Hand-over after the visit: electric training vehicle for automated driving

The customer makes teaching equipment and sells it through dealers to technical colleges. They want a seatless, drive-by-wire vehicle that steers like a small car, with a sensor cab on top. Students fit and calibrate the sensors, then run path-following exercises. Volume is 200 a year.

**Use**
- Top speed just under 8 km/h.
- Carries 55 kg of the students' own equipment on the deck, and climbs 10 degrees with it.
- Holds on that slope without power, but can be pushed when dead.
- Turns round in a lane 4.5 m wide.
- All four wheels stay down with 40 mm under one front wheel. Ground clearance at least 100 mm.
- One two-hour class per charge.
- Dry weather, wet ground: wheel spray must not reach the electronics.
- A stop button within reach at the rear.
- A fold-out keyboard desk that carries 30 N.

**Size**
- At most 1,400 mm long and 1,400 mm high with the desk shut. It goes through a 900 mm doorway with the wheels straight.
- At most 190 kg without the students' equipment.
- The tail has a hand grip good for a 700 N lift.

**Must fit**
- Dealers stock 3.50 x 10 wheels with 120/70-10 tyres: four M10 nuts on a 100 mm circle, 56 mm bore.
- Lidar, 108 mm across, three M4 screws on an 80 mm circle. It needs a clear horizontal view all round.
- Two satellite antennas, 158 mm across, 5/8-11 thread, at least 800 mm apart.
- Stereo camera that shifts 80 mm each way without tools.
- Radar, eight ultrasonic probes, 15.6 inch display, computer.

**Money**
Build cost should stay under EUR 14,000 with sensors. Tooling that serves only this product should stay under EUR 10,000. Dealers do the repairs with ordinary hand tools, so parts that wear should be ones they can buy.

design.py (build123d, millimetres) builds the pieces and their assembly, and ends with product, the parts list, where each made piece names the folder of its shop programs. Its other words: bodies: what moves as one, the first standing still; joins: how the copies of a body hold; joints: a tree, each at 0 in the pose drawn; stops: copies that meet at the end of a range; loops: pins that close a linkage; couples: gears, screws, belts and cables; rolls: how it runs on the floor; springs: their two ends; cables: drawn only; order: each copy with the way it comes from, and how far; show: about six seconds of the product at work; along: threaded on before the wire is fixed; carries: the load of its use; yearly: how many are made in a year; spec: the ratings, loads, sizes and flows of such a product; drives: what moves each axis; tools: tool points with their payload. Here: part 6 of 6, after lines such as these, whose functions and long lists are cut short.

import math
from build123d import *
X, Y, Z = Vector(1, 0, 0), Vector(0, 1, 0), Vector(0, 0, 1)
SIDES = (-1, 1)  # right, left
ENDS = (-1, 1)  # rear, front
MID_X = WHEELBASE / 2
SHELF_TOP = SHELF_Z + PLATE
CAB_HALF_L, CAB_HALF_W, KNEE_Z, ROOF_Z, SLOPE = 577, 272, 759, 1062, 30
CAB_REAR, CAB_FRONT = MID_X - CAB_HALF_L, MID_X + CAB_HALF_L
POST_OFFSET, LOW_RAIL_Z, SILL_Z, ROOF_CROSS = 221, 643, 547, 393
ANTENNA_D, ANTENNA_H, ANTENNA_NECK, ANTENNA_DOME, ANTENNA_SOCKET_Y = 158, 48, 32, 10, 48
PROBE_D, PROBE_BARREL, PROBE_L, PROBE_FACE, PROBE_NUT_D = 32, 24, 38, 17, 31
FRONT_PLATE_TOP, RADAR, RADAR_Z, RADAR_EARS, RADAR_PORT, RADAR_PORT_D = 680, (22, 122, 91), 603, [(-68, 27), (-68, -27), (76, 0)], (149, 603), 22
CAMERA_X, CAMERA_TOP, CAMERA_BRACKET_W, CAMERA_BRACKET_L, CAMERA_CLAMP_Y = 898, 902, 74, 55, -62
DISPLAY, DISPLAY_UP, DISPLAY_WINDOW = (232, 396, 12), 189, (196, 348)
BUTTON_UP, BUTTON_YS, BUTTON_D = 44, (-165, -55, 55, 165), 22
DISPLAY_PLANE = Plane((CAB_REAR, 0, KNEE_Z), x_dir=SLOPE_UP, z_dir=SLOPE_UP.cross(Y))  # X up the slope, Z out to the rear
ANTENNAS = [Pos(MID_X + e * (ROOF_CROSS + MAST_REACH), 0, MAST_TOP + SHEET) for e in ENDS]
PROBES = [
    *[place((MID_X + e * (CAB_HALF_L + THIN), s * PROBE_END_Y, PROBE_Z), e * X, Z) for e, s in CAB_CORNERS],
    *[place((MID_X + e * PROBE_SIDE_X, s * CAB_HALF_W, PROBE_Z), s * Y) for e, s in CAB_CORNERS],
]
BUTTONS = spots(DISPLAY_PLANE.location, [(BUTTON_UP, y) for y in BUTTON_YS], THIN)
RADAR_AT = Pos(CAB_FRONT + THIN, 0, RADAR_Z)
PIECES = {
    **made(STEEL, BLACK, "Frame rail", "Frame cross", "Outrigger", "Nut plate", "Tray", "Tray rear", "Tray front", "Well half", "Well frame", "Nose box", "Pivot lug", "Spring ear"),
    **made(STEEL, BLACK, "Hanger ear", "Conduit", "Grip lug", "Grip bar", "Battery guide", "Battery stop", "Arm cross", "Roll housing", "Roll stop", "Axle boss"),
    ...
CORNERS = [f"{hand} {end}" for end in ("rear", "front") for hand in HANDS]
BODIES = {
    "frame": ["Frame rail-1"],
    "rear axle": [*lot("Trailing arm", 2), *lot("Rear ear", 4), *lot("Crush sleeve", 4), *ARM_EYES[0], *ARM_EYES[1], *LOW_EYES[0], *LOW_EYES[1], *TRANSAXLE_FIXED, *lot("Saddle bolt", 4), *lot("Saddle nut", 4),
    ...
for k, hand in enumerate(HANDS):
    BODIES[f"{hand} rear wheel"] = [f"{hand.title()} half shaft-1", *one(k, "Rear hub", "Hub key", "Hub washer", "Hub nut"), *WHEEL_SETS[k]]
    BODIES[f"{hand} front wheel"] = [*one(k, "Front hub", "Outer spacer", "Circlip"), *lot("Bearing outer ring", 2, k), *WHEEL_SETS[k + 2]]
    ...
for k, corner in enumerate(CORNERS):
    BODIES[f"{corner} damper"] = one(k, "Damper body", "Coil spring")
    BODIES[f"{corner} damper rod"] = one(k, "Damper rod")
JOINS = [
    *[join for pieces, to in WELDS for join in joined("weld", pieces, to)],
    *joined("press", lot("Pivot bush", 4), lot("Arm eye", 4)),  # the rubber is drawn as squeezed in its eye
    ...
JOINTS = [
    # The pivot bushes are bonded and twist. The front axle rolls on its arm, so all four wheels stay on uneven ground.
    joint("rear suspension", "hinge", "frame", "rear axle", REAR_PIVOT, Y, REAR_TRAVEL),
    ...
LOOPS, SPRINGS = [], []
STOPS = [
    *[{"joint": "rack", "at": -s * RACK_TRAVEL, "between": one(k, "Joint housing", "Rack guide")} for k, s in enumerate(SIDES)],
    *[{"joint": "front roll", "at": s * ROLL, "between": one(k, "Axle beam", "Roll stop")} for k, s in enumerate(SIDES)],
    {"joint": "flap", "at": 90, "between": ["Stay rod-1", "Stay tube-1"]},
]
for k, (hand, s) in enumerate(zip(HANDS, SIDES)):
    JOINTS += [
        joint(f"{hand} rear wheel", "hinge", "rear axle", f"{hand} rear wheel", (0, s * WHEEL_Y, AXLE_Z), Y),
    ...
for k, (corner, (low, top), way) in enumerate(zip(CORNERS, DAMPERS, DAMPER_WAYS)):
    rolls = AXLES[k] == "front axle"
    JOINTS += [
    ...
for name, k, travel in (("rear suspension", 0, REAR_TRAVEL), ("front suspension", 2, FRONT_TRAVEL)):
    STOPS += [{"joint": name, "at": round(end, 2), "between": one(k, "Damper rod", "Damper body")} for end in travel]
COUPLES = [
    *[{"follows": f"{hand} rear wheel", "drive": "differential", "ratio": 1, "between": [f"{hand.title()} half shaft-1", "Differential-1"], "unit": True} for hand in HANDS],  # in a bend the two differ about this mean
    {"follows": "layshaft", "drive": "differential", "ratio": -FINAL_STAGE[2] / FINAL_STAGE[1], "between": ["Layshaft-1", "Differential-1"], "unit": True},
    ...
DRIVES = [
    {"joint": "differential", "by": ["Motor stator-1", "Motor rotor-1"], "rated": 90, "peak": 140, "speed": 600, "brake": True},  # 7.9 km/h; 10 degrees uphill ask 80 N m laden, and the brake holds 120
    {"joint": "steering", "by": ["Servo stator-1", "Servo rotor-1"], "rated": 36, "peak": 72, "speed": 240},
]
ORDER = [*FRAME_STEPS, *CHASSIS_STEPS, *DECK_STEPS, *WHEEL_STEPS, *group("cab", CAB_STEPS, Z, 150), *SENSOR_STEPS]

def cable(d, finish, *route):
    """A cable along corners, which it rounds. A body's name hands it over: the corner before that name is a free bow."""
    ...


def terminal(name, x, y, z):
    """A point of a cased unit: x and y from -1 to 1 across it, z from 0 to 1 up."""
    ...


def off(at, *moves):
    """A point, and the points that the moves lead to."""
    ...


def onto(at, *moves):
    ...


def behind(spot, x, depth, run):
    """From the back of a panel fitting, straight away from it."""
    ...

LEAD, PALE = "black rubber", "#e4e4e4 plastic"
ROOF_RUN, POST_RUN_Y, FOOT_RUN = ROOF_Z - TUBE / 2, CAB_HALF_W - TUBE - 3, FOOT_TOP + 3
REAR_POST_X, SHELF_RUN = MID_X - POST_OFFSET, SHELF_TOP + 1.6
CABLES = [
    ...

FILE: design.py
    *[cable(3, PALE, *off(ANTENNAS[k].position + Vector(0, ANTENNA_SOCKET_Y, -18), -20 * Z), (MID_X + e * (ROOF_CROSS - 10), 70, ROOF_Z + 8), (MID_X + e * (ROOF_CROSS - 10), 120, ROOF_RUN),
            (MID_X + e * (ROOF_CROSS - 10), POST_RUN_Y, ROOF_RUN), (MID_X + e * (POST_OFFSET + 10), POST_RUN_Y, ROOF_RUN), (MID_X + e * (POST_OFFSET + 10), POST_RUN_Y, SHELF_RUN),
            *([(108, 200, SHELF_RUN), (108, 64, SHELF_RUN), (310, 64, SHELF_RUN)] if e < 0 else [(320, POST_RUN_Y - 8, SHELF_RUN), (320, 60, SHELF_RUN)]), *onto(terminal("Navigation unit", -1, 0, 0) + Vector(-46, -18 * e, 28), -24 * X)) for k, e in enumerate(ENDS)],
    cable(4, PALE, *off((CAMERA_X - 28, 20, 830), -16 * X), (CAMERA_X - 38, 20, KNEE_Z - 12), (CAB_FRONT - 19, 90, KNEE_Z - 12), (CAB_FRONT - 19, POST_RUN_Y, KNEE_Z - 12), (CAB_FRONT - 19, POST_RUN_Y, FOOT_RUN),
          (630, POST_RUN_Y - 8, FOOT_RUN), (570, 206, 520),
          *onto(terminal("Computer", 0.3, 0.915, 0.25), 17 * Y)),
    cable(4, PALE, *off(RADAR_AT.position + Vector(7, 88, 0), 30 * Y), (CAB_FRONT + 22, *RADAR_PORT), (CAB_FRONT - 24, *RADAR_PORT), (CAB_FRONT - 24, 204, 560), (CAB_FRONT - 24, 212, FOOT_RUN), (300, 212, FOOT_RUN),
          *onto(terminal("Network switch", 0.7, 1, 0.5), 24 * Y)),
    *[cable(d, PALE, *[(DISPLAY_PLANE.location * Pos(*at)).position for at in ((DISPLAY_UP - 6 * k, DISPLAY[1] / 2, -6), (DISPLAY_UP - 6 * k, POST_RUN_Y, -6 - 4 * k), (20, POST_RUN_Y, -20 - 4 * k))],
            (CAB_REAR + 17.8 + 2.6 * k, POST_RUN_Y + 0.6 - 2.4 * k, 720), (CAB_REAR + 17.8 + 2.6 * k, POST_RUN_Y + 0.6 - 2.4 * k, FOOT_RUN + 4 * k), (-120, 236 - 4 * k, FOOT_RUN + 4 * k), (end.X - 66, 236 - 4 * k, FOOT_RUN + 4 * k), *onto(end, (236 - 4 * k - end.Y) * Y))
      for k, (d, end) in enumerate(((4, terminal("Computer", -0.3, 0.915, 0.25)), (3, terminal("Fuse block", 0, 1, 0.5))))],
    *[cable(3, PALE, *behind(a * Pos(0, 4), 0, 34, 12), *behind(b * Pos(0, -4), 0, 34, 12)[::-1]) for a, b in zip(BUTTONS, BUTTONS[1:])],
    cable(3, PALE, *behind(BUTTONS[-1] * Pos(0, 4), 0, 34, 12), *behind(DISPLAY_PLANE.location * Pos(DISPLAY_UP - 90, BUTTON_YS[-1] + 4), 0, DISPLAY[2], 32)[::-1]),
    # ---- the probes, in a chain along each side
    cable(3, PALE, terminal("Probe controller", 0, -1, 0.7), behind(PROBES[4], 0, PROBE_L, 0)[0]),
    cable(3, PALE, *off(terminal("Probe controller", -1, 0.5, 0.4), -17 * X), (91, 205, 516), *behind(PROBES[5], 0, PROBE_L, 29)[::-1]),
    *[lead for k, s in enumerate(SIDES) for lead in (
        cable(3, PALE, *behind(PROBES[4 + k], -6, PROBE_L, 22), (100, s * 212, FOOT_RUN), (-150, s * 212, FOOT_RUN), *behind(PROBES[k], 0, PROBE_L + 14, 22)[::-1]),
        cable(3, PALE, *behind(PROBES[4 + k], 6, PROBE_L, 22), (175, s * 220, FOOT_RUN + 4), (485, s * 220, FOOT_RUN + 4), *behind(PROBES[6 + k], -6, PROBE_L, 22)[::-1]),
        cable(3, PALE, *behind(PROBES[6 + k], 6, PROBE_L, 22), (560, s * 212, FOOT_RUN + 4), (820, s * 212, FOOT_RUN + 4), *behind(PROBES[2 + k], 0, PROBE_L, 22)[::-1]),
    )],
]

product = {
    "name": "Autonomous driving training vehicle",
    "yearly": 200,
    "pieces": PIECES,
    "bodies": BODIES,
    "joins": JOINS,
    "joints": JOINTS,
    "stops": STOPS,
    "loops": LOOPS,
    "couples": COUPLES,
    "springs": SPRINGS,
    "rolls": {"along": [1, 0, 0], "wheels": [[f"{corner} wheel", f"Tyre-{k + 1}"] for k, corner in enumerate(CORNERS)], "driven_by": "right rear wheel"},
    "drives": DRIVES,
    "tools": [{"on": "Equipment plate-1", "at": [MID_X, 0, SHELF_TOP], "payload_kg": 55}],
    "carries": [{"on": ["Equipment plate-1"], "newtons": 550}, {"on": ["Desk flap-1"], "newtons": 30}],
    "cables": CABLES,
    "order": ORDER,
    "show": [
        {"move": {"differential": 180}, "light": True, "seconds": 1.2},
        {"move": {"differential": 300, "steering": 100}, "seconds": 1},
        {"move": {"differential": 480, "steering": -100}, "seconds": 1.6},
        {"move": {"differential": 600, "steering": 0}, "seconds": 1},
        {"move": {"flap": 90}, "seconds": 1.2},
    ],
    "spec": {
        "grams": 148000,  # an estimate: 120 kg of chassis, 28 kg of cab and equipment
        "volts": 48,
        "watts": 1600,
        "loads": [{"joint": drive["joint"], "newton_metres": drive["peak"]} for drive in DRIVES] + [{"on": "Grip bar-1", "newtons": 700, "way": [0, 0, 1]}],
    },
}
